We hire out automated sealing cells to car-body plants for launches and peak periods. The units move from plant to plant and are run hard by crews who don't own them, so we need a six-axis seam-sealing robot with its own three-nozzle gun.

1. Volume: 300 a year.
2. Load: 16 kg at the tool flange, on top of the gun.
3. Reach: at least 1,450 mm from the base's turning axis to the wrist's centre, with no dead sector round the base.
4. Speed: at least 140°/s on the three main axes and 290°/s in the wrist.
5. Accuracy: return to a taught point within ±0.2 mm.
6. Sealant: PVC at 150 bar. Our pumps can reach 310 bar against a shut gun. The nozzles face ahead, at 45° and sideways, and each is switched alone. They must not dribble.
7. Access: the gun must enter a 75 mm round opening to a depth of 300 mm.
8. Interfaces: four M20 floor anchors on a 420 mm square; tool face to ISO 9409-1-50-7-M6; 400 V drives in our separate cabinet.
9. Mass: at most 300 kg with the sealing equipment on it.
10. Abuse: a loaded run into the end of travel at full speed may cost wearing parts, but not the arm.
11. Surroundings: sealant, oil and wash water, which must not reach the electronics. There is no explosive atmosphere.
12. Service: a motor is changed on site, and the axis is then zeroed again without teaching the seams afresh.
13. Maker: a machine-building shop. It has no permanent tooling for large metal pieces, and its boring heads don't reach the largest close bores, so each of those must be gauged and recut by a skilled hand.

## Design

**What the load asks of each joint**

The worst case is the arm stretched level. The 16 kg then hangs 680 + 670 + 158 = 1,508 mm from the shoulder and asks 16 × 9.81 × 1.508 = 237 Nm there. With gun and links, I estimate 815 Nm at the shoulder (A2), 271 at the elbow (A3), 54 at the forearm's roll (A4) and 56 at the wrist's bend (A5). For the base I take a tilting moment of 3,000 Nm. A2's peak of 2,400 Nm and some 105 kg hanging 260 mm out make up about 2,670 of it. With the 540 J found below, a run into A2's stop asks about 2 × 540/0.03 × 0.156 = 5,620 Nm, for which the base is still to be worked out.

**An arm on four anchors**

A gantry could carry the gun, but to cover 1,450 mm all round it needs rails almost 3 m apart, and the plant offers one 420 mm anchor square. A jointed arm fits that. The shoulder stands 260 mm out from A1 and 675 mm up. The link arm is 680 mm and the forearm 670, with the elbow 35 mm above the forearm's axis. Reach is 260 + 680 + √(670² + 35²) = 1,611 mm.

The 35 mm lets A3's drive cross above the wrist's shafts. Its 25 mm shank clears the 30 mm outer tube by 35 - 12.5 - 15 = 7.5 mm.

**Where the wrist motors go**

Each wrist motor weighs about 2.85 kg. At the wrist, the three would load the elbow with 8.55 × 9.81 × 0.67 = 56 Nm. About 300 mm behind the elbow they relieve it by 25 Nm. The wrong place would therefore raise A3 from 271 to about 352 Nm, and A2 from 815 to almost 900 of its 925. They go behind.

Three nested shafts carry the motion forward: a 30 mm tube for A4, a 20 mm tube for A5 and a 10 mm shaft for A6. A4 and A5 are belted to their motors; A6's motor takes its shaft in a splined socket. Belts, mitre gears and spur gears all lie ahead of the final reducers, which divide their play by 50 or 100.

**Motors and reducers**

With a 50:1 reducer the A2 motor would need 815 / (50 × 0.85) = 19 Nm. At 121:1 a 9 Nm motor gives 9 × 121 × 0.85 = 926 Nm, and turns at 2,823 rpm for 140°/s. A1 and A2 each have this motor and a two-stage cycloidal reducer. A3 has a smaller pair: 4 × 121 × 0.85 = 411 Nm. The wrist has strain wave units, and its joints are rated 70, 64 and 34 Nm.

Weight asks no torque of A1. I put the stretched arm's energy at 156°/s at 570 J, which means about 154 kg m², so the peak of 2,400 Nm reaches full speed in under 0.2 s.

Each main output is centred by its pilot and clocked by one dowel in a slot; two tight dowels would fight the pilot. Friction carries the torque: 8 screws × 40 kN × 0.15 × 0.073 m = 3,500 Nm on A1 and A2, against 2,400. Brakes of 20 Nm hold 20 × 121 = 2,420 Nm at the shoulder.

**Castings and their seats**

At 300 a year, without permanent tooling, sand casting suits the links. It asks for draft, 3 mm of stock on machined faces and walls of 7 to 8 mm. The base is ductile iron: it is stiff, and its weight loads no motor. The moving links are A356-T6, because iron would weigh about 2.6 times as much. At its 116 mm waist the forearm would see only 18 MPa under A3's whole peak of 1,100 Nm (section modulus 61,600 mm³).

The bores that line up motor and reducer in column and forearm are cut in one set-up, then gauged and recut. Smaller round pieces are turned, and most covers and the brackets are laser-cut sheet, folded where needed.

**Turning past half a circle**

A fixed stop and a fixed lug meet before 180° and leave a dead sector. Here the column's lug pushes a slider 57 mm along a rod on the base, so A1 turns ±185° and stops at 186°.

The lines cross A1 in two 42 mm conduits that roll as a loop in a trough inside the base. An outside loop could be caught when the unit is moved. From the column the forearm's lines climb the link arm and loop past the elbow. Sealant and air go through a drag chain to a valve box on the link arm, then through a free hose of 1,850 mm to the wrist. I estimate that the worst pose takes 1,790 mm of it.

**Running into the end**

On A1 an aluminium sleeve behind each ring buffer folds at about 13.5 kN over 43 mm and takes 580 J; the ring takes about 60 more. A polyurethane buffer alone, at 6.5 J/cm³, would need 88 cm³, or 115 mm of this ring, where 72 mm are free.

A2 and A3 have plain buffers. Those of 40 × 50 mm take 63 cm³ × 6.5 = 408 J against an estimated 383. Those of 32 × 25 mm take 131 J against 97. At A2's forward end, though, the steel block meets the column's leg after about 12 mm of a 30 mm stroke. If the force rises evenly, the buffer has by then taken only 408 × (12/30)² = 65 J. Two pads guard A5. A4 and A6 have no hard stop and rely on the controller.

**A gun that goes through the hole**

With valves at the gun's root, a 6 mm passage 272 mm long would leave 7.7 cm³ of sealant behind each nozzle to dribble. So three needle valves sit in the tip, and only about 0.3 cm³ stays ahead of each needle. Sealant feed, return and pilot air run inside barrel and lance. Ahead of the barrel's screw heads the gun is 382 mm long and stays within 33 mm of its axis.

Air at 6 bar lifts each piston with π/4 × (18² - 5²) × 0.6 = 141 N against a spring of about 100. At 310 bar the sealant pushes an open needle back with 55 N and the seals drag an estimated 28, which leaves 17 N to shut it.

**Keeping wet and dry apart**

One circuit board converts the motors' resolver signals. It sits on the inside of the base's lid under a gasketed hood, with its cables leaving downward through glands. Gasketed shells close the backs of the four connectors.

**Building and zeroing it**

Reducer, column, shoulder drive and link arm go onto the base in that order. The wrist is built on the bench with its shafts, slid into the forearm and completed there, and the forearm is hung on the link arm. Lid, harness, valve box and gun follow.

All six motors unscrew from outside. Plugged windows give access to the belts. Each axis has a gauge cartridge over a notch, so a changed motor is zeroed with a probe.

**Check against the brief**

The model that follows lacks the changes asked for below; all of them hold up its release.

- Volume: met in method, with sand castings, bar, sheet and one small plastic moulding for 300 a year.
- Load: torque met by calculation on A1 to A5, with the 16 kg centred at the flange (A2 815 of 925 Nm, A3 271 of 410, A4 54 of 70). A5 needs 56 Nm in its worst pose, within its average limit of 64. Full life allows only 52 at 2,000 rpm, but life falls with the cube of the torque, so 56 Nm are good for 2,000 × (52/56)³ = 1,600 rpm, or a mean of 96°/s at the joint. The hardest seams are still to be checked against that mean. A centre 50 mm further out uses up the 64. A6 carries little weight while the load lies on its axis, but the drag of the rotary union's seals must be set against its 34 Nm. The reducers' bearings are still to be checked for tilting.
- Reach: met, 1,611 mm against 1,450, and ±185°.
- Speed: met by calculation, 156°/s on the main axes and at least 330°/s in the wrist. The 140 and 290 asked for take 2,823 and 4,833 rpm of the motors' rated 2,970 and 5,640.
- Accuracy: to be tested. No axis measures its output directly. At A2, 0.2 mm at the flange is 0.46 arc minutes; the reducers' lost motion must be worked out against that.
- Sealant: three nozzles at the stated angles, each with its own valve. Shutting at 310 bar and dribble are to be tested; 17 N is a thin margin. Fittings are rated for 350 bar and the regulator for 310; the strength of hoses and gun at 310 has yet to be calculated.
- Access: met, about 66 mm across for the 75 mm opening and 382 mm deep against 300.
- Interfaces: met, with 22 mm holes for M20 on a 420 mm square, seven M6 threads on a 50 mm circle, and 400 V motors.
- Mass: met at 262 kg against 300, to be confirmed on the scales.
- Abuse: A1 and A3 to be tested with the drives cut, since the sums leave out a motor that still pushes; buffers and sleeves are renewed afterwards. Missed on A2 when the arm falls into its stop: its weight uses up the 25 J to spare within about 2°, so the brake must help. At the forward end A2 is missed even without the weight, since the buffer has taken only about 65 of the 383 J when the steel block meets the column's leg. Missed too on A5, whose pads save the wrist only up to about 240°/s, and on A4, where an overrun winds up the gun's hose. Switches ahead of the stops must cut the drives on A1 to A3. On A1 the slider must work the switch, between 180° and 186°, because the column stands at 181° one way where it stands at 179° the other. A2 needs plain buffers of about 100 cm³: while they give 30 mm, 156 mm from the shoulder, the weight adds 815 × 30/156 = 157 J, and 383 + 157 = 540 J fill 83 cm³. Block, lug and leg must also be laid out anew at the forward end, where the steel block meets the column's leg after about 12 of those 30 mm. A3's buffers must grow too: the weight adds 271 × 15/128 = 32 J, and 97 + 32 = 129 J all but fill their 131. No cable runs to the wrist for a switch, so A5 needs pads at least (330/240)² = 1.9 times as thick, and more for the weight and a motor that still pushes. A4 needs a dragged stop like A1's, with buffers, which leaves it about ±185°; the other changes cost some travel too. A6 needs no stop, as the rotary union lets the gun turn on.
- Surroundings: to be tested with a spray. Board and connectors are sealed, but the valve box has no gasket, so the valve terminal in it is splash-proof itself, to IP65. The motors must be ordered with a protection class.
- Service: provided for, with the arm propped first, since each brake comes out with its motor; the repeat of zero is to be tested. A crew may skip the prop, and a dead motor can leave the arm in any pose. So an adjustable prop must travel with each robot, though it isn't in the model yet, and plates beside the A2 and A3 motors warn that the arm falls when these are unscrewed. They are bonded to the shoulder flange and the forearm, and so stay when a motor is changed.
- Maker: no permanent tooling for large metal pieces. The large aligned bores still need a skilled hand.

The free gun hose has only 60 mm in reserve and can snag. Torn, it could spray sealant at up to 310 bar, so a sprung guide on the forearm must take up its slack and allow a longer hose.

design.py (build123d, millimetres) builds the pieces and their assembly, and ends with product, the parts list, where each made piece names the folder of its shop programs. Its other words: bodies: what moves as one, the first standing still; joins: how the copies of a body hold; joints: a tree, each at 0 in the pose drawn; stops: copies that meet at the end of a range; couples: gears, screws, belts and cables; followers: pushed along until they touch; springs: their two ends; cables: drawn only; order: each copy with the way it comes from, and how far; show: about six seconds of the product at work; stands: false if it is held, hung or bolted down; mounted: what a wall, door or bench holds; pushed: stays until it is moved on; yearly: how many are made in a year; spec: the ratings, loads, sizes and flows of such a product; drives: what moves each axis; tools: tool points with their payload; tolerances: datums, sizes and fits that matter, by piece. Part 1 of 5:

FILE: design.py
"""Six-axis seam-sealing robot, 16 kg class, with its three-nozzle gun, valve box and drag chain."""

import functools
import math
from bisect import bisect
from itertools import accumulate
from typing import NamedTuple

from build123d import *


# ------------------------------------------------------------------ Axes
shoulder_x, shoulder_z = -260, 675
link_length = 680
forearm_length, elbow_offset = 670, 35
flange_distance = 158
forearm_dip, wrist_roll, wrist_bend = 15, 60, 33

# ------------------------------------------------------------------ Shop sizes
stock = 3  # on cast faces that are machined
draft = 1.5
fit = 0.04  # comes off a pilot's diameter
wide_fit = 0.12  # the same, on pilots of 150 and more
close_fit = 0.02  # the same, on the pilots that centre a motor's pinion in its reducer, which asks for 0.03; their bores are gauged, and recut to size
tight = 0.03  # the interference of a press fit
nip = 0.01  # the same, on a bearing's seat
bond = 0.05  # the play of a seat that takes retaining compound, or in which a bearing floats
gland = 1.6  # the room for a seal that is 2 thick
lead_in = 0.6
pin_slip = 0.02  # a piece that slips over round dowels is reamed so much larger
slot_play = 2  # along a dowel's slot
flat_depth = 1  # driving flats on shafts
key_play = 0.2  # over the back of a parallel key
pitches = {3: 0.5, 4: 0.7, 5: 0.8, 6: 1, 8: 1.25, 10: 1.5, 12: 1.75}
clearance = {3: 3.4, 4: 4.5, 5: 5.5, 6: 6.6, 8: 9, 10: 11, 16: 16.5}
counterbore = {5: 10, 6: 11, 10: 17.5}
sealing_rings = {6: (6.2, 10, 1), 8: (8.2, 12, 1)}  # DIN 7603
washers = {4: (4.3, 10, 2), 8: (8.4, 16, 1.6), 10: (10.5, 20, 2)}  # hardened to 300 HV; the M4 is a thick one, the others are ISO 7089
cap_heads = {3: (5.5, 2.5), 4: (7, 3), 5: (8.5, 4), 6: (10, 5), 8: (13, 6), 10: (16, 8)}  # ISO 4762, class 12.9, set with thread locker: head, key
ways = {"+X": (1, 0, 0), "-X": (-1, 0, 0), "+Y": (0, 1, 0), "-Y": (0, -1, 0), "+Z": (0, 0, 1), "-Z": (0, 0, -1)}
UP = (Align.CENTER, Align.CENTER, Align.MIN)


# ------------------------------------------------------------------ Sketches and features
def facing(way, x=0, y=0, z=0):
    """The plane through a point that looks along one of the axes."""
    return Plane((x, y, z), (0, 1, 0) if way[1] == "X" else (1, 0, 0), ways[way])


def polar(r, angle):
    return r * math.cos(math.radians(angle)), r * math.sin(math.radians(angle))


def ring(circle, count, start=0):
    return [polar(circle / 2, start + 360 * k / count) for k in range(count)]


def corners(length, width):
    return [(x * length / 2, y * width / 2) for x in (-1, 1) for y in (-1, 1)]


def mirrored(points):
    """A half outline and its mirror image about X."""
    return points + [(x, -y, *rest) for x, y, *rest in points[::-1] if y]


def outline(points):
    """A face through points (x, y), or (x, y, radius) at a rounded corner."""
    spots, runs = [Vector(p[0], p[1]) for p in points], []
    for k, (here, point) in enumerate(zip(spots, points)):
        back, on = (spots[k - 1] - here).normalized(), (spots[(k + 1) % len(spots)] - here).normalized()
        if len(point) == 2:
            runs.append([here])
            continue
        half = math.radians(back.get_angle(on)) / 2
        reach, rise = point[2] / math.tan(half), point[2] / math.sin(half) - point[2]
        runs.append([here + back * reach, here + (back + on).normalized() * rise, here + on * reach])
    edges = []
    for run, following in zip(runs, runs[1:] + runs[:1]):
        if len(run) == 3:
            edges.append(Edge.make_three_point_arc(*run))
        if (following[0] - run[-1]).length > 1e-6:
            edges.append(Edge.make_line(run[-1], following[0]))
    face = Face(Wire(edges))
    return face if face.normal_at().Z > 0 else -face


def broken(points, size=lead_in):
    """A turned profile with its outer corners chamfered; it runs anticlockwise in (radius, height)."""
    out = []
    for k, point in enumerate(points):
        before, here, after = (Vector(*points[(k + i) % len(points)]) for i in (-1, 0, 1))
        back, on = (before - here).normalized(), (after - here).normalized()
        square = here.X > 0 and on.cross(back).Z > 0.99
        out += [(p.X, p.Y) for p in (here + back * size, here + on * size)] if square else [point]
    return out


def spin(points, plane=Plane.XY, mode=Mode.ADD):
    """Revolves a (radius, height) profile about the plane's normal."""
    upright = Plane(plane.origin, plane.x_dir, -plane.y_dir)
    revolve(upright * outline(points), Axis(plane.origin, plane.z_dir), mode=mode)


def turned(profile):
    with BuildPart() as part:
        spin(profile)
    return part.part


def tube(inner, outer, start, stop, plane=Plane.XY, mode=Mode.ADD):
    spin([(inner / 2, start), (outer / 2, start), (outer / 2, stop), (inner / 2, stop)], plane, mode)


def roof(plane, angle=draft):
    """Takes away all above a ridge that lies along the plane's X, so that the face draws to both sides."""
    fall = 300 * math.tan(math.radians(angle))
    gable = Plane(plane.origin, plane.y_dir, plane.x_dir) * outline([(-300, -fall), (0, 0), (300, -fall), (300, 200), (-300, 200)])
    extrude(gable, 300, both=True, mode=Mode.SUBTRACT)


def flatted(d, height, play=0):
    """The section of a shaft with its driving flat toward +X."""
    with BuildSketch(Plane.XY.offset(height)) as section:
        Circle((d - play) / 2)
        with Locations((d - flat_depth, 0)):
            Rectangle(d, d, mode=Mode.SUBTRACT)
    return section.sketch


class Flat(NamedTuple):
    """A milled rectangle: its floor, and all that stands up to rise above it. With a corner radius it has walls; lead: with a lead-in chamfer."""
    floor: Plane
    length: float
    width: float
    rise: float
    corner: float = 0
    lead: bool = False


class Seat(NamedTuple):
    """A milled round floor. hole: what is open already; island: a spigot that is left; wall: False where it runs out; lead: with a lead-in chamfer."""
    floor: Plane
    d: float
    rise: float
    hole: float = 0
    island: float = 0
    wall: bool = True
    lead: bool = False


class Key(NamedTuple):
    """A parallel key to DIN 6885 A; sunk is the depth of its seat in the shaft."""
    width: int
    height: int
    length: int
    sunk: float

    @property
    def corner(self):
        return self.width / 2 - 0.05

    def top(self, d):
        """From the axis of a shaft to the bottom of the keyway in its hub."""
        return d / 2 - self.sunk + self.height + key_play

    def seat(self, d, z):
        return Flat(facing("+X", d / 2 - self.sunk, z=z), self.width, self.length, self.sunk + key_play, self.corner)


def keyway(key, d, start, stop):
    with BuildSketch(Plane.XY.offset(start)) as slot:
        Rectangle(key.top(d), key.width, align=(Align.MIN, Align.CENTER))
    extrude(slot.sketch, stop - start, mode=Mode.SUBTRACT)


class Holes(NamedTuple):
    """Holes that run into a face: drill, ream, sink (flat bottom) or tap; blind ones end in the drill's point."""
    kind: str
    face: Plane
    points: list
    d: float
    depth: float
    through: bool = False
    fine: float = 0

    @property
    def pitch(self):
        return self.fine or pitches[self.d]

    @property
    def drill(self):
        return self.d - self.pitch if self.kind == "tap" else self.d

    @property
    def drill_depth(self):
        return self.depth + (3 * self.pitch if self.kind == "tap" and not self.through else 0)


def machine(features):
    """Cuts flats, seats and holes into the part that is being built."""
    for f in features:
        if isinstance(f, Flat):
            with BuildSketch(f.floor) as pocket:
                RectangleRounded(f.length, f.width, f.corner) if f.corner else Rectangle(f.length, f.width)
            extrude(f.floor * pocket.sketch_local, f.rise, mode=Mode.SUBTRACT)
            if f.lead:
                extrude(f.floor.offset(f.rise - lead_in) * pocket.sketch_local, lead_in, taper=-45, mode=Mode.SUBTRACT)
        elif isinstance(f, Seat):
            inner, outer, under = f.island / 2, f.d / 2, f.rise - lead_in
            mouth = [(outer, under), (outer + lead_in, f.rise)] if f.lead and not f.island else [(outer, f.rise)]
            spigot = [(inner - lead_in, f.rise), (inner, under)] if f.lead and f.island else [(inner, f.rise)]
            spin([(inner, 0), (outer, 0), *mouth, *spigot], f.floor, Mode.SUBTRACT)
        else:
            point = 0 if f.through or f.kind == "sink" else 0.18 * f.drill  # 140 degrees
            core = [(f.drill / 2, -f.depth), (f.drill / 2, -f.drill_depth)] if f.drill_depth > f.depth else []
            profile = [(0, 1), (f.d / 2, 1), (f.d / 2, -f.depth), *core, (0, -f.drill_depth - point)]
            hole = Solid.revolve(Plane.XZ * outline(profile), 360, Axis.Z)
            add([f.face.location * Pos(x, y) * hole for x, y in f.points], mode=Mode.SUBTRACT)


def bore(floor, d, depth, hole=0):
    return Seat(floor, d, depth, hole, lead=True)


def clear(face, points, size, depth):
    return Holes("drill", face, points, clearance[size], depth, True)


def sunk(face, points, size, depth):
    return Holes("sink", face, points, counterbore[size], depth)


middle = [(0, 0)]


def dowel_slot(face, centre, point, d, depth):
    """For a dowel that only clocks a piece: it points at the pilot or dowel that centres it"""
    turn = math.degrees(math.atan2(point[1] - centre[1], point[0] - centre[0]))
    return Flat(Plane(face.location * Pos(*point, -depth) * Rot(0, 0, turn)), d + slot_play, d + fit, depth, d / 2 - 0.5, lead=True)


def notch(face):
    """The reference notch into which a gauge cartridge's pin is pressed to zero an axis."""
    return Holes("drill", face, middle, 5, 0.5)


def notched_pad(face, d=16):
    return [Seat(face, d, 5), notch(face)]


# ------------------------------------------------------------------ Lofted links
def section(x, y0, y1, z0, z1, n, mid):
    """The outline across X at x; n is 2 for an ellipse and 6 for a near square. Both halves lean in from the parting, mid."""
    y, half, edges = (y0 + y1) / 2, (y1 - y0) / 2, []
    for high in (z1 - mid, z0 - mid):
        lean = math.tan(math.radians(draft)) * abs(high)
        turns = [k * math.pi / 400 for k in range(401)]
        rise = [math.sin(t) ** (2 / n) if 0 < k < 400 else 0 for k, t in enumerate(turns)]
        fine = [Vector(x, y + (half - lean * r) * math.copysign(abs(math.cos(t)) ** (2 / n), math.cos(t)), mid + high * r) for t, r in zip(turns, rise)]
        run = [0, *accumulate((b - a).length for a, b in zip(fine, fine[1:]))]
        spots = [(bisect(run, s := run[-1] * k / 16) - 1, s) for k in range(1, 16)]
        points = [fine[0], *(fine[i] + (fine[i + 1] - fine[i]) * ((s - run[i]) / (run[i + 1] - run[i])) for i, s in spots), fine[-1]]
        ends = [Vector(0, -lean, way * high).normalized() * (run[-1] / 16) for way in (1, -1)]
        edges.append(Edge.make_spline(points, ends, parameters=list(range(17)), scale=False))
    return Wire(edges)


def even(rows, count):
    """Rows at even steps, on curves that pass through the given ones and never overshoot them."""
    rates = [[(v - u) / (b[0] - a[0]) for u, v in zip(a, b)] for a, b in zip(rows, rows[1:])]
    slopes = [rates[0], *([2 * p * q / (p + q) if p * q > 0 else 0 for p, q in zip(a, b)] for a, b in zip(rates, rates[1:])), rates[-1]]
    out = []
    for i in range(count):
        x = rows[0][0] + (rows[-1][0] - rows[0][0]) * i / (count - 1)
        k = min(bisect([r[0] for r in rows], x), len(rows) - 1) - 1
        h = rows[k + 1][0] - rows[k][0]
        t = (x - rows[k][0]) / h
        out.append([(1 + 2 * t) * (1 - t) ** 2 * a + t * (1 - t) ** 2 * h * p + t * t * (3 - 2 * t) * b + t * t * (t - 1) * h * q
                    for a, b, p, q in zip(rows[k], rows[k + 1], slopes[k], slopes[k + 1])])
    return out


def body(rows, at, parting=0, wall=0, count=20):
    """A smooth solid along the X of at, through rows (x, y0, y1, z0, z1, n); with a wall, the room inside it."""
    inset = [(x, y0 + wall, y1 - wall, z0 + wall, z1 - wall, n) for x, y0, y1, z0, z1, n in rows]
    return Solid.make_loft([at * section(*row, parting) for row in even(inset, count)])


def softened(points, height):
    """A level outline through points (x, y, setback), each corner eased over its setback."""
    spots = [Vector(x, y, height) for x, y, _ in points]
    runs = [[here + (spots[k - 1] - here).normalized() * p[2], here, here + (spots[(k + 1) % len(spots)] - here).normalized() * p[2]]
            for k, (here, p) in enumerate(zip(spots, points))]
    return Wire([edge for run, following in zip(runs, runs[1:] + runs[:1]) for edge in (Edge.make_bezier(*run), Edge.make_line(run[2], following[0]))])


# ------------------------------------------------------------------ Folded sheet
class Sheet(NamedTuple):
    """A blank, its square bends (the way to the flange, the bend line's distance that way, angle), and where its underside lies."""
    thick: float
    edge: list
    bends: list = ()
    rounds: list = ()  # (points, diameter)
    windows: list = ()  # (points, length, width, corner radius)
    plane: Plane = Plane.XY


def allowance(thick):
    """The flat length of a square bend whose inner radius is the thickness."""
    return math.pi / 2 * 1.38 * thick


def setback(thick):
    """From a square bend's outer corner to its bend line."""
    return 2 * thick - allowance(thick) / 2


def blank(sheet):
    with BuildSketch() as flat:
        add(outline(sheet.edge)) if isinstance(sheet.edge, list) else Circle(sheet.edge / 2)
        for points, d in sheet.rounds:
            with Locations(*points):
                Circle(d / 2, mode=Mode.SUBTRACT)
        for points, length, width, corner in sheet.windows:
            with Locations(*points):
                RectangleRounded(length, width, corner, mode=Mode.SUBTRACT)
    return flat.sketch.face()


def folded(sheet):
    part, zone = Solid.extrude(blank(sheet), (0, 0, sheet.thick)), allowance(sheet.thick)
    for way, line, angle in sheet.bends:
        out = Vector(ways[way])
        start, stop = Plane(out * (line - zone / 2), z_dir=out), Plane(out * (line + zone / 2), z_dir=out)
        hinge = Axis(start.origin + Vector(0, 0, 2 * sheet.thick if angle > 0 else -sheet.thick), out.cross(Vector(0, 0, angle)))
        rest, flange = part.split(start, Keep.BOTTOM), part.split(stop, Keep.TOP)
        root = max((f for f in rest.faces() if abs(start.to_local_coords(f.center()).Z) < 1e-6), key=lambda f: f.area)
        part = rest.fuse(Solid.revolve(root, 90, hinge), flange.translate(-out * zone).rotate(hinge, 90)).solid()
    return sheet.plane.location * part


# ------------------------------------------------------------------ Bought drives, sized like catalogue units
class Motor(NamedTuple):
    """IEC 60072 flange at z = 0, shaft toward +Z, plugs and key on the +X side; centre is the size and depth of the DIN 332 thread in the shaft's end."""
    frame: int
    length: int
    flange: int
    pilot: int
    circle: int
    screw: int
    hole: float
    shaft: int
    shaft_length: int
    key: Key
    centre: tuple

    @property
    def screws(self):
        return ring(self.circle, 4, 45)

    @property
    def key_seat(self):
        return self.key.seat(self.shaft, self.shaft_length / 2 + 2)

    @property
    def centre_tap(self):
        return Holes("tap", facing("+Z", z=self.shaft_length), middle, *self.centre)

    @property
    def plugs(self):
        return [(self.frame / 2 + 16, y, 55 - self.length) for y in (-16, 16)]


class Cycloid(NamedTuple):
    """Output face at z = 0, the unit below it; depths are positive."""
    flange: int
    case_circle: int
    pilot: int
    carrier: int
    output_circle: int
    screw: int
    length: int
    front: int
    back: int
    crank_radius: int
    throw: float

    @property
    def case_screws(self):
        return ring(self.case_circle, 12, 15)

    @property
    def output_screws(self):
        return ring(self.output_circle, 4, 29) + ring(self.output_circle, 4, 61)

    @property
    def output_dowels(self):
        return [polar(self.output_circle / 2, 180)]  # over a post of the carrier, where an anvil passes between two crankshafts

    @property
    def cranks(self):
        return ring(2 * self.crank_radius, 3)

    @property
    def disc(self):
        return self.length // 8 + 1

    @property
    def disc_levels(self):
        return -self.front - 6 - self.disc, -self.front - 7 - 2 * self.disc

    @property
    def bearing_levels(self):
        return -self.front - 4, self.disc_levels[1] - 12


class StrainWave(NamedTuple):
    """Output face at z = 0, the unit below it; depths are positive."""
    flange: int
    case_circle: int
    nose: int
    pilot: int
    output: int
    output_circle: int
    screw: int
    count: int
    boss: int
    front: int
    back: int
    length: int
    cup: int
    shaft: int

    @property
    def case_screws(self):
        return ring(self.case_circle, 8, 22.5)

    @property
    def output_screws(self):
        return ring(self.output_circle, self.count)


main_motor = Motor(126, 262, 14, 110, 130, 8, 9, 24, 50, Key(8, 7, 40, 4), (8, 19))
elbow_motor = Motor(96, 200, 11, 80, 100, 6, 7, 19, 40, Key(6, 6, 32, 3.5), (6, 16))
wrist_motor = Motor(72, 178, 9, 60, 75, 5, 5.8, 14, 30, Key(5, 5, 22, 3), (5, 12.5))
main_gear = Cycloid(221, 204, 186, 166, 146, 10, 80, 22, 46, 48, 1.5)
elbow_gear = Cycloid(183, 168, 152, 136, 118, 8, 70, 20, 40, 39, 1.2)
ring_pins, first_stage = 40, 3
cycloid_ratio = 1 + ring_pins * first_stage
roll_gear = StrainWave(110, 102, 92, 90, 86, 62, 5, 8, 10, 24, 40, 52, 74, 30)
bend_gear = StrainWave(92, 83, 73, 72, 56, 38, 5, 8, 6, 16, 26, 31, 48, 20)
turn_gear = StrainWave(79, 71, 60, 58, 48, 22, 4, 6, 4, 10, 26, 40, 38, 10)
roll_ratio, bend_ratio, turn_ratio = 100, 100, 50
plug_thread = 12  # oil plugs and gauge cartridges, M12 x 1.5
plug_pitch = 1.5
output_dowel = (10, 24)  # the pilot centres each main axis, and one dowel clocks it; its screws alone hold 3,500 Nm by friction, and 1,750 on A3
output_slot = (output_dowel[0], output_dowel[1] / 2 + 2)  # width and depth
short_pin, long_pin, pin_stroke = 15, 37, 5  # of the gauge cartridges: from the seat to the tip at rest, and on to the notch


# ------------------------------------------------------------------ Base
foot_size, foot_thick, foot_corner = 500, 18, 60
anchor_square, anchor_hole = 420, 22  # for M20
drum_foot_r, drum_top_r, drum_height = 238, 229, 352
base_wall, base_floor, base_relief, relief_d = 8, 18, 6, 410  # the floor carries the tower, at 40 MPa under 3,000 Nm
trough_floor = base_relief + base_floor
box_face, box_width, box_height, box_wall, gasket = 288, 364, 305, 14, 2
box_window = (300, 204)
box_window_z = 176
a1_face = 455  # the A1 reducer's output
tower_top, tower_r = a1_face - main_gear.back, 115
sump_floor, sump_wall = a1_face - main_gear.length - 6, 10
lid_screws = [(y, z) for y in (-164, 0, 164) for z in (62, 290)]
plate_posts = [(y, z) for y in (-164, 164) for z in (165, 260)]
box_lean = 1.2
earth_screws, wall_pad = [(255, 120), (255, 265)], 13
earth_spot = (20, 2)  # a bare spot face under each earth screw
earth_seat = Plane((0, -box_width / 2 - 4, 0), (1, 0, 0), (0, *polar(1, 180 - box_lean)))
fitting_thread, sealant_inlets = 16, [(-245, 120), (-245, 70)]  # feed and return
inlet_seat = Plane((0, box_width / 2 + 4, 0), (-1, 0, 0), (0, *polar(1, box_lean)))
trough_drains = ring(340, 4, 45)
loop_conduit, loop_radii, loop_turn = 42, (149, 194), 236  # the two conduits of the A1 loop; their U rolls 93 degrees each way from here
loop_start, loop_end, clamp_rise = 70, 138, 60  # their clamps on the floor and under the column
HARNESS_CLAMP = Plane((0, 0, trough_floor), (*polar(1, loop_start), 0), (0, 0, 1))
harness_screws = [(165, 17), (200, 17)]
drain_hose, drain_way = 12, facing("+X", 98, 87, 130)  # from the A1 sump through the tower to the lid
rod_d, rod_x, rod_z, slider_floor = 25, 267, 330, box_height - 2  # the A1 drag stop, which lets the column turn 186 degrees each way
slider_size, slider_travel, ring_buffer = (34, 50), 57, (40, 12)
# In a crash a sleeve behind each buffer folds at 13.5 kN, 26 at first, and takes 580 J in 43 mm
crush_sleeve = (rod_d + 1, 30, 60)  # bore, outside, length
rod_lug = (slider_size[1] / 2 + slider_travel + ring_buffer[1] + crush_sleeve[2], 22)  # where it begins, and its thickness
rod_half = sum(rod_lug)
a1_gauge, a1_notch = polar(225, 130), drum_height - 2

base_cuts = [
    Flat(facing("-Z", x=20), 550, 510, stock),
    Seat(facing("+Z", z=tower_top), 2 * tower_r + 6, stock, main_gear.pilot - 10, wall=False),
    bore(facing("+Z", z=sump_floor + 4), main_gear.pilot, tower_top - sump_floor - 4, main_gear.pilot - 10),
    Holes("tap", facing("+Z", z=tower_top), main_gear.case_screws, main_gear.screw, 24),
    Flat(facing("+Z", rod_x + 2, z=slider_floor), 46, 2 * rod_lug[0] - 8, stock, 9),
    *notched_pad(facing("+Z", *a1_gauge, a1_notch)),
    *[Seat(Plane(earth_seat.location * Pos(x, z, -earth_spot[1])), *earth_spot) for x, z in earth_screws],
]
drain_holes = Holes("drill", facing("-Z", z=base_relief), trough_drains, 8, base_floor + 1, True)
oil_drain = facing("-Z", z=sump_floor - sump_wall)
base_jig_holes = [
    Holes("drill", facing("-Z"), corners(anchor_square, anchor_square), anchor_hole, foot_thick + 2, True),
    Holes("ream", facing("-Z"), [(160, 220), (-160, -220)], 12, foot_thick + 2, True),  # locating pins
    Holes("tap", facing("+X", box_face), lid_screws + plate_posts, 6, box_wall + 1, True),
    Holes("tap", earth_seat, earth_screws, 8, wall_pad, True),
    Holes("tap", inlet_seat, sealant_inlets, fitting_thread, wall_pad, True, 1.5),
    Holes("tap", oil_drain, middle, plug_thread, sump_wall + 1, True, plug_pitch),
    Holes("drill", drain_way, middle, drain_hose + 2, 42, True),
    Holes("tap", HARNESS_CLAMP, harness_screws, 6, base_floor + 1, True),
    *[Holes("ream", facing(way, rod_x, side * rod_half, rod_z), middle, rod_d, rod_lug[1] + 1, True) for way, side in (("+Y", 1), ("-Y", -1))],
]


@functools.cache
def base_body():
    with BuildPart() as base:
        with BuildSketch(Plane.XY.offset(-stock)):
            RectangleRounded(foot_size, foot_size, foot_corner)
        extrude(amount=foot_thick + stock, taper=3)
        spin([(0, 0), (drum_foot_r + 9, 0), (drum_foot_r + 9, foot_thick - 1), (drum_foot_r, foot_thick + 8, 8), (drum_top_r, drum_height, 3),
              (tower_r + 1, drum_height), (tower_r, tower_top + stock), (0, tower_top + stock)])
        low, high = (box_width / 2 + 4 - z * math.tan(math.radians(box_lean)) for z in (-stock, box_height))
        extrude(facing("+X", 100) * outline([(-low, -stock), (low, -stock), (high, box_height, 10), (-high, box_height, 10)]), box_face - 100)
        with BuildSketch(facing("+Z", rod_x, z=box_height - base_wall / 2)):
            with GridLocations(0, rod_half + rod_lug[0], 1, 2):
                RectangleRounded(40, rod_lug[1], 4)
        extrude(amount=drum_height - box_height + base_wall / 2, taper=draft)
        spin([(0, sump_floor), (main_gear.pilot / 2 - 4, sump_floor, 3), (main_gear.pilot / 2 - stock, tower_top + stock), (0, tower_top + stock)], mode=Mode.SUBTRACT)  # the A1 reducer's sump
    return base.part


@functools.cache
def tower_room():
    return turned([(0, -stock), (relief_d / 2, -stock), (relief_d / 2 - 2, base_relief, 4), (tower_r - 1, base_relief, 8), (tower_r - 8, sump_floor - sump_wall, 12), (0, sump_floor - sump_wall)])


@functools.cache
def base_room():
    """The trough in which the harness loop lies, and the connector box."""
    with BuildPart() as room:
        spin([(tower_r + 8, trough_floor, 8), (drum_foot_r - base_wall, trough_floor, 8), (drum_top_r - base_wall, drum_height), (tower_r + 1, drum_height)])
        inside, ceiling = box_width / 2 - base_wall, box_height - base_wall
        sides = [(-inside - 3, trough_floor + 1, 8), (inside + 3, trough_floor + 1, 8), (inside - 2, ceiling, 6), (2 - inside, ceiling, 6)]
        extrude(facing("+X", 130) * outline(sides), box_face - box_wall - 130)
        for seat, points, r in ((earth_seat, earth_screws, 11), (inlet_seat, sealant_inlets, 15)):
            for x, z in points:
                spin([(0, -wall_pad), (r, -wall_pad), (r + 6, 0), (0, 0)], Plane(seat.location * Pos(x, z)), Mode.SUBTRACT)
        with BuildSketch(facing("+X", box_face - box_wall, z=box_window_z)):
            RectangleRounded(*box_window, 16)
        extrude(amount=box_wall)
    return room.part


def make_base():
    with BuildPart() as base:
        add(base_body())
        add([base_room(), tower_room()], mode=Mode.SUBTRACT)
        machine([drain_holes, *base_cuts, *base_jig_holes])
    return base.part


horn_thick, horn_top, slider_top, slider_bottom = 24, 385 - rod_z, 20, slider_floor + 0.5 - rod_z  # the slider's heights are from the rod
slider_cuts = [
    *[Flat(Plane((0, side * (horn_thick / 2 + 8), slider_top)), slider_size[0], 16, horn_top - slider_top) for side in (-1, 1)],
    Holes("ream", facing("+Y", y=slider_size[1] / 2), middle, rod_d, slider_size[1], True),
]
rod_seat = (rod_d - bond, -rod_half, rod_half)  # ground


def make_stop_slider():
    with BuildPart() as slider:
        with Locations((0, 0, slider_bottom)):
            Box(*slider_size, horn_top - slider_bottom, align=UP)
        machine(slider_cuts)
    return slider.part


def make_stop_rod():
    with BuildPart() as rod:
        spin(broken([(0, -rod_half), (rod_seat[0] / 2, -rod_half), (rod_seat[0] / 2, rod_half), (0, rod_half)]))
    return rod.part


def make_crush_sleeve():
    with BuildPart() as sleeve:
        tube(*crush_sleeve[:2], 0, crush_sleeve[2])
    return sleeve.part


# ------------------------------------------------------------------ The stop blocks of A2 and A3: on the link arm, with a buffer on each flank
stop_size, stop_height, stop_sink, buffer_level = 45, 40, 11, 24
stop_overrun = 2  # a buffer meets its lug squarely, so many degrees past the axis's range
main_buffer, elbow_buffer = (40, 50), (32, 25)  # sized to stop the loaded arm from full speed; but at A2's forward end the stop block meets the column's leg after about 12 mm
stop_screws = [(0, -11), (0, 11)]
buffer_seats = [facing(way, side * stop_size / 2, z=buffer_level) for way, side in (("+X", 1), ("-X", -1))]
stop_cuts = [clear(facing("+Z", z=stop_height), stop_screws, 10, stop_height), sunk(facing("+Z", z=stop_height), stop_screws, 10, stop_sink)]
stop_jig_holes = [Holes("tap", seat, middle, 8, 12) for seat in buffer_seats]
ranges = [(-185, 185), (-155, 35), (-130, 154), (-350, 350), (-130, 130), (-350, 350)]
a2_zero, a3_zero = -100, 100  # at these angles their gauges stand over the notches in the lugs


def stop_face(buffer, angle, side, *radii):
    """Points of a lug's face, which a buffer meets when the link arm lies at that angle; side is 1 if it comes anticlockwise."""
    (x, z), (u, v) = polar(1, angle + side * stop_overrun), polar(stop_size / 2 + buffer[1], angle + side * (stop_overrun + 90))
    return [(r * x + u, r * z + v, 3) for r in radii]


@functools.cache
def make_stop_block():
    with BuildPart() as block:
        Box(stop_size, stop_size, stop_height, align=UP)
        machine(stop_cuts + stop_jig_holes)
    return block.part


# ------------------------------------------------------------------ Column
disc_r, disc_under, disc_top = 245, 358, 370
disc_skin = disc_under - stock / 2  # as cast
hub_foot_r, hub_top_r, a1_motor_face = 139, 124, 490
a1_washer = a1_face + 21
bell_r = tower_r + 4
well = 76  # half the width of the A1 motor's well
ring_r, ring_near, ring_far = 128, -70, 62
shoulder_seat, shoulder_recess, shoulder_pilot = -50, 228, 172
a2_face = 75  # the A2 reducer's output
gland_length = 2.6  # of the O-ring that keeps the oil from the flange's screws
web = 16
leg_rows = [  # height, front, half width there, where it starts to flare, rear, half width there
    (364, -210, 76, -118, 10, 124), (420, -250, 71, -140, 5, 119), (480, -290, 66, -155, -5, 110), (540, -328, 62, -150, -48, 98),
    (600, -360, 59, -135, -86, 79), (660, -378, 58, -160, -115, 63), (720, -366, 57, -195, -143, 58), (756, -338, 56, -228, -176, 57)]
leg_pocket = [(-315, 542, 10), (-203, 398, 14), (-108, 398, 10), (-108, 505, 20), (-150, 540, 16)]
leg_room, leg_room_half = [(-70, 512), (-70, 578), (-100, 578, 8), (-132, 660, 6), (-166, 606, 60), (-218, 556, 4), (-144, 556, 16), (-94, 512, 6)], 46
leg_rib = (-158, 12, 56)  # where it divides the pocket, its thickness, and half its width
leg_window = [(-44, 622, 8), (-10, 622, 8), (-10, 690, 8), (-38, 690, 8)]
a1_lug = [(-205, disc_under + 1), (-rod_x - slider_size[0] / 2, disc_under + 1, 3), (-rod_x - slider_size[0] / 2, 392, 6), (-225, 404)]  # it takes the drag stop along
a1_lug_half, a2_lug_top = 15, 76
a2_lugs = [[*stop_face(main_buffer, 180 + ranges[1][1], 1, 95, 178), (-72, -182, 10), (-10, -204, 3), (-16, -124, 3)],  # from the shoulder's axis
           [*stop_face(main_buffer, 180 + ranges[1][0], -1, 95, 165), (178, -82, 3), (140, -82, 3)]]
a2_gauge, a2_notch = 156, a2_lug_top - 2  # behind the axis
a2_notch_x, a2_notch_z = polar(a2_gauge, 90 + a2_zero)
COLUMN_CLAMP = Plane((0, 0, disc_under), (*polar(1, loop_end), 0), (0, 0, -1))
earth_place = (-30, 165)
column_earth = facing("+Z", *earth_place, disc_top)
flange_screws, jack_holes = [polar(102, a) for a in (0, 84, 96, 180, 264, 276)], ring(204, 2, 90)
gland_thread, gland_places = 32, [(-15, -170), (172, -80), (-75, 170), (190, 20), (170, 85), (135, 135)]  # A1, A2, arm, air; sealant feed and return
strut_x, strut_y = 107, -156  # the back of its web
strut_screws = [(strut_x, strut_y - 22), (strut_x, strut_y - 40)]
chain_x, chain_y, chain_z = 445, 70, 645  # the centre of the chain's loop
chain_pitch, chain_depth, chain_height = 80, 54, 160
chain_r = chain_pitch / 2 / math.sin(math.radians(15))
bracket_x, bracket_y = 20, chain_y + chain_r - chain_depth / 2
bracket_screws = [(bracket_x + x, bracket_y + 22) for x in (-30, 30)]
A2 = facing("+Y", shoulder_x, z=shoulder_z)
a2_seat = a2_face - main_gear.back


def at_shoulder(way, y):
    return facing(way, shoulder_x, y, shoulder_z)


column_cuts = [
    Seat(facing("-Z", z=disc_under), 2 * disc_r + 6, stock, 2 * bell_r - 6, wall=False),
    Seat(facing("-Z", z=a1_face - 4), 200, stock, main_motor.pilot - 10),
    bore(facing("-Z", z=a1_face), main_gear.carrier, 4, main_motor.pilot - 10),
    Flat(facing("+Z", 38, z=a1_motor_face), 204, 2 * well - 6, 8, 20),
    Seat(facing("-Z", z=a1_motor_face + 1), main_motor.pilot, a1_motor_face + 1 - a1_face, main_motor.pilot - 10),  # in one set-up with the reducer's seat
    bore(facing("+Z", z=a1_motor_face - 1.5), main_motor.pilot, 1.5, main_motor.pilot - 10),
    clear(facing("-Z", z=a1_face), main_gear.output_screws, main_gear.screw, a1_motor_face + stock - a1_face),
    Holes("sink", facing("+Z", z=a1_motor_face + stock), main_gear.output_screws, washers[main_gear.screw][1] + 1, a1_motor_face + stock - a1_washer),
    dowel_slot(facing("-Z", z=a1_face), *middle, *main_gear.output_dowels, *output_slot),
    Holes("tap", facing("+Z", z=a1_motor_face), main_motor.screws, main_motor.screw, 19),
    Flat(facing("+Z", strut_x, strut_y - 32, disc_top), 62, 78, 14, 11),
    Flat(facing("+Z", bracket_x, bracket_y + 22, disc_top), 120, 70, 10, 11),
    Holes("tap", facing("-Z", z=disc_under), [(x, -y) for x, y in strut_screws + bracket_screws], 8, disc_top - disc_under + 8, True),
    *[Seat(facing("+Z", x, y, disc_top), 48, 14) for x, y in gland_places],
    Holes("tap", facing("-Z", z=disc_under), [(x, -y) for x, y in gland_places], gland_thread, disc_top - disc_under + 8, True, 1.5),
    Holes("tap", COLUMN_CLAMP, harness_screws, 6, disc_top - disc_under + 8, True),
    Seat(column_earth, 18, 14),
    Holes("tap", facing("-Z", *earth_place, disc_under), middle, 6, disc_top - disc_under + 8, True),
    Seat(facing("+Z", *a1_gauge, disc_top), 24, 14),
    Holes("tap", facing("-Z", *a1_gauge, disc_under), middle, plug_thread, disc_top - disc_under + 8, True, plug_pitch),
    *notched_pad(facing("+Y", shoulder_x + a2_notch_x, a2_notch, shoulder_z + a2_notch_z)),
    Seat(at_shoulder("+Y", a2_seat), main_gear.flange + 5, ring_far - a2_seat + 1, main_gear.pilot - 10),
    bore(at_shoulder("+Y", a2_face - main_gear.length - 2), main_gear.pilot, main_gear.length - main_gear.back + 2, shoulder_pilot - 12),
    Seat(at_shoulder("+Y", shoulder_seat - 1), shoulder_pilot, a2_face - main_gear.length - 1 - shoulder_seat, shoulder_pilot - 12),  # in one set-up with the reducer's seat
    Holes("tap", at_shoulder("+Y", a2_seat), main_gear.case_screws, main_gear.screw, 24),
    Seat(at_shoulder("-Y", shoulder_seat), shoulder_recess, shoulder_seat - ring_near + 1, shoulder_pilot - 10),
    bore(at_shoulder("-Y", shoulder_seat + gland_length), shoulder_pilot + 2 * gland, gland_length, shoulder_pilot - 10),
    Holes("tap", at_shoulder("-Y", shoulder_seat), flange_screws, 6, 14),
]
column_plug = facing("+Z", shoulder_x, -24, shoulder_z + ring_r)
a1_vent = facing("+X", hub_top_r + 4, z=a1_face + 17)  # opened while the A1 reducer is filled or drained through its hose
column_jig_holes = [holes for plug, depth in ((column_plug, 52), (a1_vent, 74))  # the A2 oil filler and the A1 vent
                    for holes in (Holes("tap", plug, middle, plug_thread, 14, fine=plug_pitch), Holes("drill", plug, middle, 8, depth, True))]


@functools.cache
def column_body():
    with BuildPart() as disc:
        tube(0, 2 * disc_r, disc_skin, disc_top + 10)
        roof(facing("+Z", z=disc_top + 6), 1.1)
        fillet(disc.edges().filter_by(GeomType.ELLIPSE), 4)
    with BuildPart() as hub:
        spin([(0, disc_under), (hub_foot_r + 12, disc_under), (hub_foot_r + 12, disc_top), (hub_foot_r, disc_top + 12, 14), (hub_top_r, a1_motor_face + 7, 20), (0, a1_motor_face + 7)])
        roof(facing("+Z", z=a1_motor_face + 6))
    with BuildPart() as pockets:
        extrude(facing("-Y", y=web / 2) * outline(leg_pocket), 125, (0, 1, 0), taper=-2)
        fillet(pockets.faces().sort_by(Axis.Y)[0].edges(), 6)
        mirror(about=Plane.XZ)
    with BuildPart() as column:
        levels = [softened(mirrored([(front - 3, 0, 10), (front, wide, 18), (knee, wide + 1, 0.5 * (rear - knee)), (rear, flare, 12), (rear + 4, 0, 10)]), z)
                  for z, front, wide, knee, rear, flare in even(leg_rows, 12)]
        add(Solid.make_loft(levels))
        add(pockets.part, mode=Mode.SUBTRACT)
        x, thick, half = leg_rib
        extrude(facing("-Y") * outline([(x - thick / 2, 385), (x + thick / 2, 385), (x + thick / 2, 550), (x - thick / 2, 550)]), half, both=True, taper=draft)
        extrude(facing("-Y") * outline(a1_lug), a1_lug_half, both=True, taper=draft)
        add([disc.part, hub.part])
        spin([(0, ring_near), (ring_r - 2, ring_near, 6), (ring_r, 0), (ring_r - 2, ring_far, 6), (0, ring_far)], A2)
        for lug in a2_lugs:
            extrude(at_shoulder("-Y", 0) * outline(lug), a2_lug_top, (0, 1, 0), taper=1)
        lip, seat, waist = main_gear.flange / 2 - 1, main_gear.pilot / 2 - stock, shoulder_pilot / 2 - stock
        spin([(0, ring_near), (shoulder_recess / 2 - stock, ring_near), (shoulder_recess / 2 - 4, shoulder_seat - stock), (waist, shoulder_seat - stock), (waist - 2, 0),
              (seat - 1, 0), (seat, a2_seat + stock), (lip - 1, a2_seat + stock), (lip, ring_far), (0, ring_far)], A2, Mode.SUBTRACT)
    return column.part


@functools.cache
def motor_well():
    with BuildPart() as room:
        extrude(facing("+Z", z=a1_motor_face + stock) * outline(mirrored([(-well - 3, 0), (-well, well, 22), (well, well, 22), (well + 3, 0)])), 140)
        roof(facing("+Z", z=a1_motor_face + 135))
    return room.part


@functools.cache
def column_room():
    """The bell over the A1 reducer, the well in which the A1 motor stands, and the hollow behind the shoulder with its window."""
    with BuildPart() as window:
        extrude(facing("+X", -60) * outline(leg_window), -73, taper=draft)
        add(column_body(), mode=Mode.INTERSECT)
    with BuildPart() as room:
        throat = main_motor.pilot / 2 - stock
        spin([(0, disc_skin), (bell_r + 2, disc_skin), (bell_r, a1_face - 4 - stock, 6), (throat, a1_face - 4 - stock), (throat, a1_motor_face + 4), (0, a1_motor_face + 4)])
        add([motor_well(), window.part])
        extrude(facing("-Y") * outline(leg_room), leg_room_half, both=True)
    return room.part


def make_column():
    with BuildPart() as column:
        add(column_body())
        add(column_room(), mode=Mode.SUBTRACT)
        machine(column_cuts + column_jig_holes)
    return column.part


# ------------------------------------------------------------------ Link arm: origin on A2, Z toward the elbow
class Hub(NamedTuple):
    """A hub of the link arm; face, floor and rim are values of Y."""
    z: int
    r: int
    face: int
    floor: int
    rim: int
    mouth: int
    gear: Cycloid

    @property
    def cover_screws(self):
        return ring(self.r + self.mouth / 2 - 2, 6)

    def plane(self, way, y):
        return facing(way, y=y, z=self.z)


a3_face = 105  # the A3 reducer's output
link_parting, link_wall = 140, 8
carrier_seal = 52  # the O-ring round the bore of a reducer's carrier
lower_hub = Hub(0, 112, a2_face, a2_face + 23, 192, 174, main_gear)
upper_hub = Hub(link_length, 90, a3_face, a3_face + 20, 192, 140, elbow_gear)
link_rows = [(40, -92, 92, 80, 186, 6), (120, -77, 77, 82, 187, 7), (260, -70, 70, 87, 186, 7), (440, -64, 64, 96, 184, 7), (560, -63, 63, 104, 184, 7), (650, -72, 72, 108, 184, 6)]
box_seat, box_lugs, box_screws_y = -104, (215, 455), (120, 160)
stop_seats = [facing("-Y", 0, 86, 156), facing("-Y", 0, 106, link_length - 128)]
a3_gauge, a3_lug_top = 116, 96  # in front of the elbow
a3_notch = a3_lug_top - 2
gauge_ears = [(lower_hub, a2_gauge, 84, a2_notch), (upper_hub, -a3_gauge, 104, a3_notch)]  # hub, the cartridge's place, the ear's face, the notch
ear_seats = [facing("+Y", x, y + pin_stroke + long_pin, hub.z) for hub, x, _, y in gauge_ears]
link_earths = [facing("+X", 71, link_parting, 205), facing("+X", 62, link_parting, 535)]
link_glands = [(73, 150), (63, 405), (61, 490)]  # the harness goes in below and comes out under the elbow


def hub_cuts(hub):
    gear = hub.gear
    return [
        Seat(hub.plane("-Y", hub.face - 4), 2 * hub.r + 2, stock, wall=False),
        bore(hub.plane("-Y", hub.face), gear.carrier, 4),
        Seat(hub.plane("-Y", hub.face + gland), carrier_seal + 4, gland),
        Seat(hub.plane("+Y", hub.rim), 2 * hub.r + 2, stock, hub.mouth - 6, wall=False),
        Seat(hub.plane("+Y", hub.floor), hub.mouth - 4, stock),
        clear(hub.plane("-Y", hub.face), gear.output_screws, gear.screw, hub.floor - hub.face),
        dowel_slot(hub.plane("-Y", hub.face), *middle, *gear.output_dowels, *output_slot),
        Holes("tap", hub.plane("+Y", hub.rim), hub.cover_screws, 5, 10),
    ]


link_cuts = [
    *hub_cuts(lower_hub), *hub_cuts(upper_hub),
    *[Flat(seat, stop_size + 0.1, stop_size + 12, 8, 6) for seat in stop_seats],
    *[Holes("tap", seat, stop_screws, 10, 24) for seat in stop_seats],
    *[Seat(seat, 24, link_parting + 1 - seat.origin.Y) for seat in ear_seats],
    *[Holes("tap", seat, middle, plug_thread, seat.origin.Y - ear[2], True, plug_pitch) for seat, ear in zip(ear_seats, gauge_ears)],
    *[Seat(seat, 18, 4) for seat in link_earths],
    *[Holes("tap", seat, middle, 6, 12, True) for seat in link_earths],
    *[Flat(facing("-X", box_seat, link_parting, z), 90, 40, 6) for z in box_lugs],
    *[Holes("tap", facing("-X", box_seat, z=z), [(y, 0) for y in box_screws_y], 6, 14) for z in box_lugs],
    *[Seat(facing("+X", x, link_parting, z), 48, 6) for x, z in link_glands],
    *[Holes("tap", facing("+X", x, link_parting, z), middle, gland_thread, 12, True, 1.5) for x, z in link_glands],
]
LINK_ROWS = Plane((0, 0, 0), (0, 0, 1), (0, 1, 0))


@functools.cache
def link_body():
    with BuildPart() as link:
        add(body(link_rows, LINK_ROWS, link_parting, count=14))
        for hub in (lower_hub, upper_hub):
            spin([(0, hub.face - 4 - stock), (hub.r - 2, hub.face - 4 - stock, 8), (hub.r, link_parting), (hub.r - 2, hub.rim + stock, 5), (0, hub.rim + stock)], hub.plane("+Y", 0))
            fillet(link.edges(Select.NEW), 3)
        for z in box_lugs:
            lug = outline([(box_seat - stock - 1, z - 11, 4), (-58, z - 13), (-58, z + 13), (box_seat - stock - 1, z + 11, 4)])
            extrude(facing("-Y", y=link_parting) * lug, 32, both=True, taper=draft)
            fillet(link.edges(Select.NEW), 3)
        for hub, x, face, _ in gauge_ears:
            with BuildSketch(facing("-Y", 0.8 * x, link_parting, hub.z)):
                SlotCenterToCenter(0.4 * abs(x), 36)
            extrude(amount=link_parting - face, taper=draft)
    return link.part


@functools.cache
def link_room():
    with BuildPart() as room:
        add(body(link_rows, LINK_ROWS, link_parting, link_wall, 14))
        for hub in (lower_hub, upper_hub):
            tube(0, 2 * hub.r - 24, 0, 200, hub.plane("+Y", 0), Mode.SUBTRACT)
            spin([(0, hub.floor + stock), (hub.r - 11, hub.floor + stock, 5), (hub.r - 9, link_parting), (hub.r - 10, hub.rim - 22), (hub.mouth / 2, hub.rim - 16),
                  (hub.mouth / 2, hub.rim + stock), (0, hub.rim + stock)], hub.plane("+Y", 0))
        for seat in stop_seats:  # bosses behind the threads
            with BuildSketch(seat.offset(8)):
                SlotOverall(58, 36, 90)
            extrude(amount=-41, taper=5, mode=Mode.SUBTRACT)
        for seat in link_earths:
            spin([(0, -11), (8, -11), (14, 4), (0, 4)], seat, Mode.SUBTRACT)
        for x, z in link_glands:
            spin([(0, -6), (30, -6), (22, 12), (0, 12)], facing("-X", x, link_parting, z), Mode.SUBTRACT)
    return room.part


def make_link_arm():
    with BuildPart() as link:
        add(link_body())
        add(link_room(), mode=Mode.SUBTRACT)
        machine(link_cuts)
    return link.part


# ------------------------------------------------------------------ Forearm: X runs back along A4, and the elbow lies above the origin
nose, nose_r, tail, forearm_wall = -465, 74, 155, 7
forearm_rows = [  # x, underside, top, two sides, fullness
    *[(x, -nose_r, nose_r, -nose_r, nose_r, 2) for x in (nose - stock, -405)], (-365, -68, 68, -68, 68, 2), (-315, -58, 58, -58, 58, 2), (-215, -60, 60, -59, 59, 2.1),
    (-120, -65, 76, -61, 61, 2.4), (-40, -76, 112, -61, 61, 3), (40, -100, 131, -59, 59, 4.2), (110, -134, 139, -55, 55, 6), (tail + stock, -139, 139, -53, 53, 6)]
barrel_r, a3_motor_face, a3_motor_turn = 100, -82, 210
a3_seat = a3_face - elbow_gear.back
wrist_pilot, wrist_screws = 100, ring(132, 10)
inspection_seat, load_screws = facing("-Y", -420, -66), [(0, -19), (0, 19)]  # the screws close the threads for a supplementary load
tail_pad = facing("+Z", 134, 0, 151)
forearm_earth = facing("+Y", 144, 46, -100)
oval_x, oval_zs, oval_size = 118, (72, -66), (30, 62)
carrier_screws, carrier_dowels = corners(74, 90), [(38, 80), (-38, -80)]
rear_bearing = (30, 47, 9)  # 6906
end_float = 0.5  # the forearm grows 0.3 more than its steel shafts as it warms
a3_lug = [(*polar(88, 152), 3), *stop_face(elbow_buffer, -ranges[2][0], 1, 102, 146), (*polar(160, 168), 20),  # from the elbow's axis
          *stop_face(elbow_buffer, -ranges[2][1], -1, 146, 102), (*polar(88, 184), 3)]
a3_notch_x, a3_notch_z = polar(a3_gauge, 270 - a3_zero)

clamp_seats = [facing("-Y", 82, -54, -48), facing("-Y", 142, -44, -112)]
junction_seat, elbow_conduit = facing("+Z", -150, -28, 55), 26
baffle_y, baffle_thick = 21, 7  # the wall that keeps the A3 oil out of the forearm
forearm_plug = facing("+Z", 0, baffle_y + baffle_thick + 3.5, elbow_offset + barrel_r - 4)  # fills, and drains with the forearm turned over
A3 = facing("+Y", z=elbow_offset)
a3_motor_plane = facing("-Y", y=a3_motor_face, z=elbow_offset).rotated((0, -a3_motor_turn, 0))

forearm_cuts = [
    Seat(facing("+Y", y=a3_seat, z=elbow_offset), 2 * barrel_r, a3_lug_top - a3_seat + 1, elbow_gear.pilot - 10),
    bore(facing("+Y", y=baffle_y, z=elbow_offset), elbow_gear.pilot, a3_seat - baffle_y, elbow_gear.pilot - 10),
    Holes("tap", facing("+Y", y=a3_seat, z=elbow_offset), elbow_gear.case_screws, elbow_gear.screw, 18),
    Seat(a3_motor_plane, 160, stock, elbow_motor.pilot - 10, wall=False),
    Seat(A3.offset(a3_motor_face + 1), elbow_motor.pilot, 23, elbow_motor.pilot - 10),  # in one set-up with the reducer's seat
    bore(a3_motor_plane.offset(-1.5), elbow_motor.pilot, 1.5, elbow_motor.pilot - 10),
    Holes("tap", a3_motor_plane, elbow_motor.screws, elbow_motor.screw, 16),
    *notched_pad(facing("+Y", a3_notch_x, a3_notch, elbow_offset + a3_notch_z)),
    Seat(forearm_earth, 16, 8),
    Holes("tap", forearm_earth, middle, 6, 13),
    Flat(inspection_seat, 34, 56, 12, 6),
    Holes("tap", inspection_seat, middle, plug_thread, 14, True, plug_pitch),
    Holes("tap", inspection_seat, load_screws, 5, 15, True),
    *[Flat(facing("-Y", oval_x, -40, z), *oval_size, 18, oval_size[0] / 2 - 1) for z in oval_zs],
    Seat(facing("-X", nose), 2 * nose_r + 6, stock, wrist_pilot - 10, wall=False),
    bore(facing("-X", nose + 8), wrist_pilot, 8, wrist_pilot - 10),
    Holes("tap", facing("-X", nose), wrist_screws, 6, 18),
    Flat(facing("+X", tail), 120, 300, stock),
    bore(facing("+X", tail - rear_bearing[2] - end_float), rear_bearing[1] + bond, rear_bearing[2] + end_float, 36),
    Holes("tap", facing("+X", tail), carrier_screws, 8, 15),
    Holes("ream", facing("+X", tail), carrier_dowels, 6, 10),
    *[Seat(seat, 18, 14) for seat in (*clamp_seats, junction_seat)],
    *[Holes("tap", seat, middle, 6, 12) for seat in (*clamp_seats, junction_seat)],
    Seat(forearm_plug, 20, 8),
    Holes("tap", forearm_plug, middle, plug_thread, 13, fine=plug_pitch),
    Holes("drill", forearm_plug, middle, 6, 22, True),
    Flat(tail_pad, 40, 60, stock),
    Holes("tap", tail_pad, [(0, -14), (0, 14)], 6, 10),
]


@functools.cache
def forearm_body():
    with BuildPart() as forearm:
        add(body(forearm_rows, Plane.XZ, count=22))
        spin([(0, a3_motor_face - stock), (74, a3_motor_face - stock, 5), (barrel_r - 4, -52, 30), (barrel_r, 0), (barrel_r - 2, a3_seat + stock), (0, a3_seat + stock)], A3)
        fillet(forearm.edges(Select.NEW), 6)
        extrude(facing("-Y", z=elbow_offset) * outline(a3_lug), a3_lug_top, (0, 1, 0), taper=1)
        x, _, top = tail_pad.origin
        extrude(facing("-Y") * outline([(x - 20, 125), (x + 17, 125), (x + 15, top + stock), (x - 15, top + stock)]), 24, both=True, taper=draft)
    return forearm.part


@functools.cache
def forearm_room():
    with BuildPart() as room:
        add(body([(-385, -56, 56, -56, 56, 2), (-350, -56, 56, -56, 56, 2), *forearm_rows[3:-1], (tail - 22, *forearm_rows[-1][1:])], Plane.XZ, wall=forearm_wall, count=18))
        tube(0, 2 * barrel_r - 6, baffle_y - 3, 80, A3, Mode.SUBTRACT)
        for seat in (clamp_seats[0], junction_seat):  # bosses behind the threads
            spin([(0, -20), (7, -20, 3), (13, 12), (0, 12)], seat, Mode.SUBTRACT)
        seat, throat = elbow_gear.pilot / 2 - stock, elbow_motor.pilot / 2 - stock
        spin([(0, a3_motor_face - stock), (throat, a3_motor_face - stock), (throat, -59), (seat - 4, -59, 10), (seat, -20), (seat, a3_seat + stock), (0, a3_seat + stock)], A3)
        spin([(0, nose - stock), (wrist_pilot / 2 - stock, nose - stock), (wrist_pilot / 2 - stock, nose + 24), (57, nose + 34), (57, -395), (42, -345), (0, -345)], facing("+X"))
        tube(0, rear_bearing[1] - 2 * stock, tail - 30, tail + stock, facing("+X"))
    return room.part


def make_forearm():
    with BuildPart() as forearm:
        add(forearm_body())
        add(forearm_room(), mode=Mode.SUBTRACT)
        machine(forearm_cuts)
    return forearm.part


# ------------------------------------------------------------------ Motor carrier: the belt case behind the forearm, in the forearm's frame
motor_pitch, a4_motor_face, a5_motor_face = 90, 200, 217
carrier_size, carrier_step, carrier_wall, belt_room = (102, 278), -53, 13, (60, 242)
belt_play, belt_screw = 2, 4  # the A4 and A5 motors shift 0.9 each way on M4 screws, to fit the belts and to tension them
belt_window = (24, 50)  # through it the belt is led onto the motor's pulley, and its tension is measured
belt_windows = [facing("+Y", face - carrier_wall - belt_window[0] / 2 - 1, 28, z) for face, z in ((a4_motor_face, -82), (a5_motor_face, 82))]
wrist_motor_places = [(a4_motor_face, -motor_pitch), (a5_motor_face, motor_pitch), (a5_motor_face, 0)]  # A4, A5, A6

carrier_cuts = [
    Flat(facing("-X", tail), 120, 300, stock),
    Holes("ream", facing("-X", tail), [(y, -z) for y, z in carrier_dowels[:1]], 6, 10),
    dowel_slot(facing("-X", tail), *[(y, -z) for y, z in carrier_dowels], 6, 10),
    Flat(facing("+X", a5_motor_face, z=45), 120, 210, stock),
    Flat(facing("+X", a4_motor_face, z=carrier_step - 50), 130, 100, a5_motor_face - a4_motor_face, 10),
    *[bore(facing("+X", x - carrier_wall - 1, z=z), wrist_motor.pilot + (belt_play if z else 0), carrier_wall + 1, wrist_motor.pilot - 10) for x, z in wrist_motor_places],
    *[Holes("tap", facing("+X", x, z=z), wrist_motor.screws, belt_screw if z else wrist_motor.screw, 12) for x, z in wrist_motor_places],
    *[Flat(seat, *belt_window, 24, belt_window[0] / 2 - 1) for seat in belt_windows],
    clear(facing("+X", a5_motor_face), carrier_screws, 8, a5_motor_face - tail),
]


@functools.cache
def carrier_body():
    with BuildPart() as carrier:
        with BuildSketch(facing("+X", tail - stock)):
            RectangleRounded(*carrier_size, 32)
        extrude(amount=a5_motor_face - tail + 2 * stock, taper=3)
        extrude(facing("-Y", y=60) * outline([(a4_motor_face + stock, -150), (a4_motor_face + stock, carrier_step - 4), (230, carrier_step - 2), (230, -150)]), 120, mode=Mode.SUBTRACT)
        for side in (-1, 1):  # a hollow in each flank, with a rib across it
            with BuildSketch(facing("+X", tail + 12, side * carrier_size[0] / 2)):
                for z, height in ((-12, 38), (22, 18)):
                    with Locations((0, z)):
                        RectangleRounded(16, height, 5)
            extrude(amount=a5_motor_face - tail, taper=-draft, mode=Mode.SUBTRACT)
    return carrier.part


@functools.cache
def carrier_room():
    with BuildPart() as room:
        for face, start, stop in ((a4_motor_face, -belt_room[1] / 2, 0), (a5_motor_face, -38, belt_room[1] / 2)):
            with BuildSketch(facing("+X", tail - stock, z=(start + stop) / 2)):
                RectangleRounded(belt_room[0] + 2 * (face > a4_motor_face), stop - start, 26)
            extrude(amount=face - carrier_wall - tail + stock, taper=draft)
        for x, z in wrist_motor_places:
            spin([(0, x - carrier_wall - 1), (wrist_motor.pilot / 2 - 4, x - carrier_wall - 1), (wrist_motor.pilot / 2 - stock, x + stock), (0, x + stock)], facing("+X", z=z))
    return room.part


def make_motor_carrier():
    with BuildPart() as carrier:
        add(carrier_body())
        add(carrier_room(), mode=Mode.SUBTRACT)
        machine(carrier_cuts)
    return carrier.part


# ------------------------------------------------------------------ Wrist body: origin where the wrist's axes meet, X toward the elbow, A5 along Y
knuckle_r, knuckle_half, hub_r = 48, 40, 60
body_flange, body_face, body_pilot = 114, 126, 46
body_screws = [polar(53, a) for a in (-30, 0, 30, 150, 180, 210)]
neck_rows = [(20, -23, 23, -37, 37, 4), (76, -23, 23, -37, 37, 4), (98, -34, 34, -38, 38, 3), (body_flange + 2, -45, 45, -42, 42, 2.2)]
neck_bearing, neck_bearing_x = (20, 32, 7), 39  # 6804
trunnion_bearing, trunnion_y = (40, 52, 7), 46  # 6808
shaft_bearing, shaft_bearing_ys = (10, 19, 5), (31, 48)  # 6800
gear_room_floor = 28
trunnion_end = trunnion_y + trunnion_bearing[2]
trunnion_seal, tube_seal = (42, 50, 4), (20, 30, 5)  # their lips look toward the wrist's oil
a5_gauge, a5_notch = 51, 36
bend_pad, pad_x, pad_floor, bend_stop = (20, 36, 8), 66, 21, ranges[4][1] + 0.5  # the A5 buffers on the neck, which the fork's bridge meets squarely
pad_seats = [facing(way, pad_x, z=side * pad_floor) for way, side in (("+Z", 1), ("-Z", -1))]
knuckle_plug = facing("-Z", 0, 8, 2 - knuckle_r)


def shaft_bores(x, mouth):
    """The seat of a gear shaft's two bearings, with a shoulder below."""
    return [Holes("drill", facing("+Y", x, mouth), middle, 16, mouth - gear_room_floor + 4, True),
            bore(facing("+Y", x, shaft_bearing_ys[0]), shaft_bearing[1] + bond, mouth - shaft_bearing_ys[0], 16)]
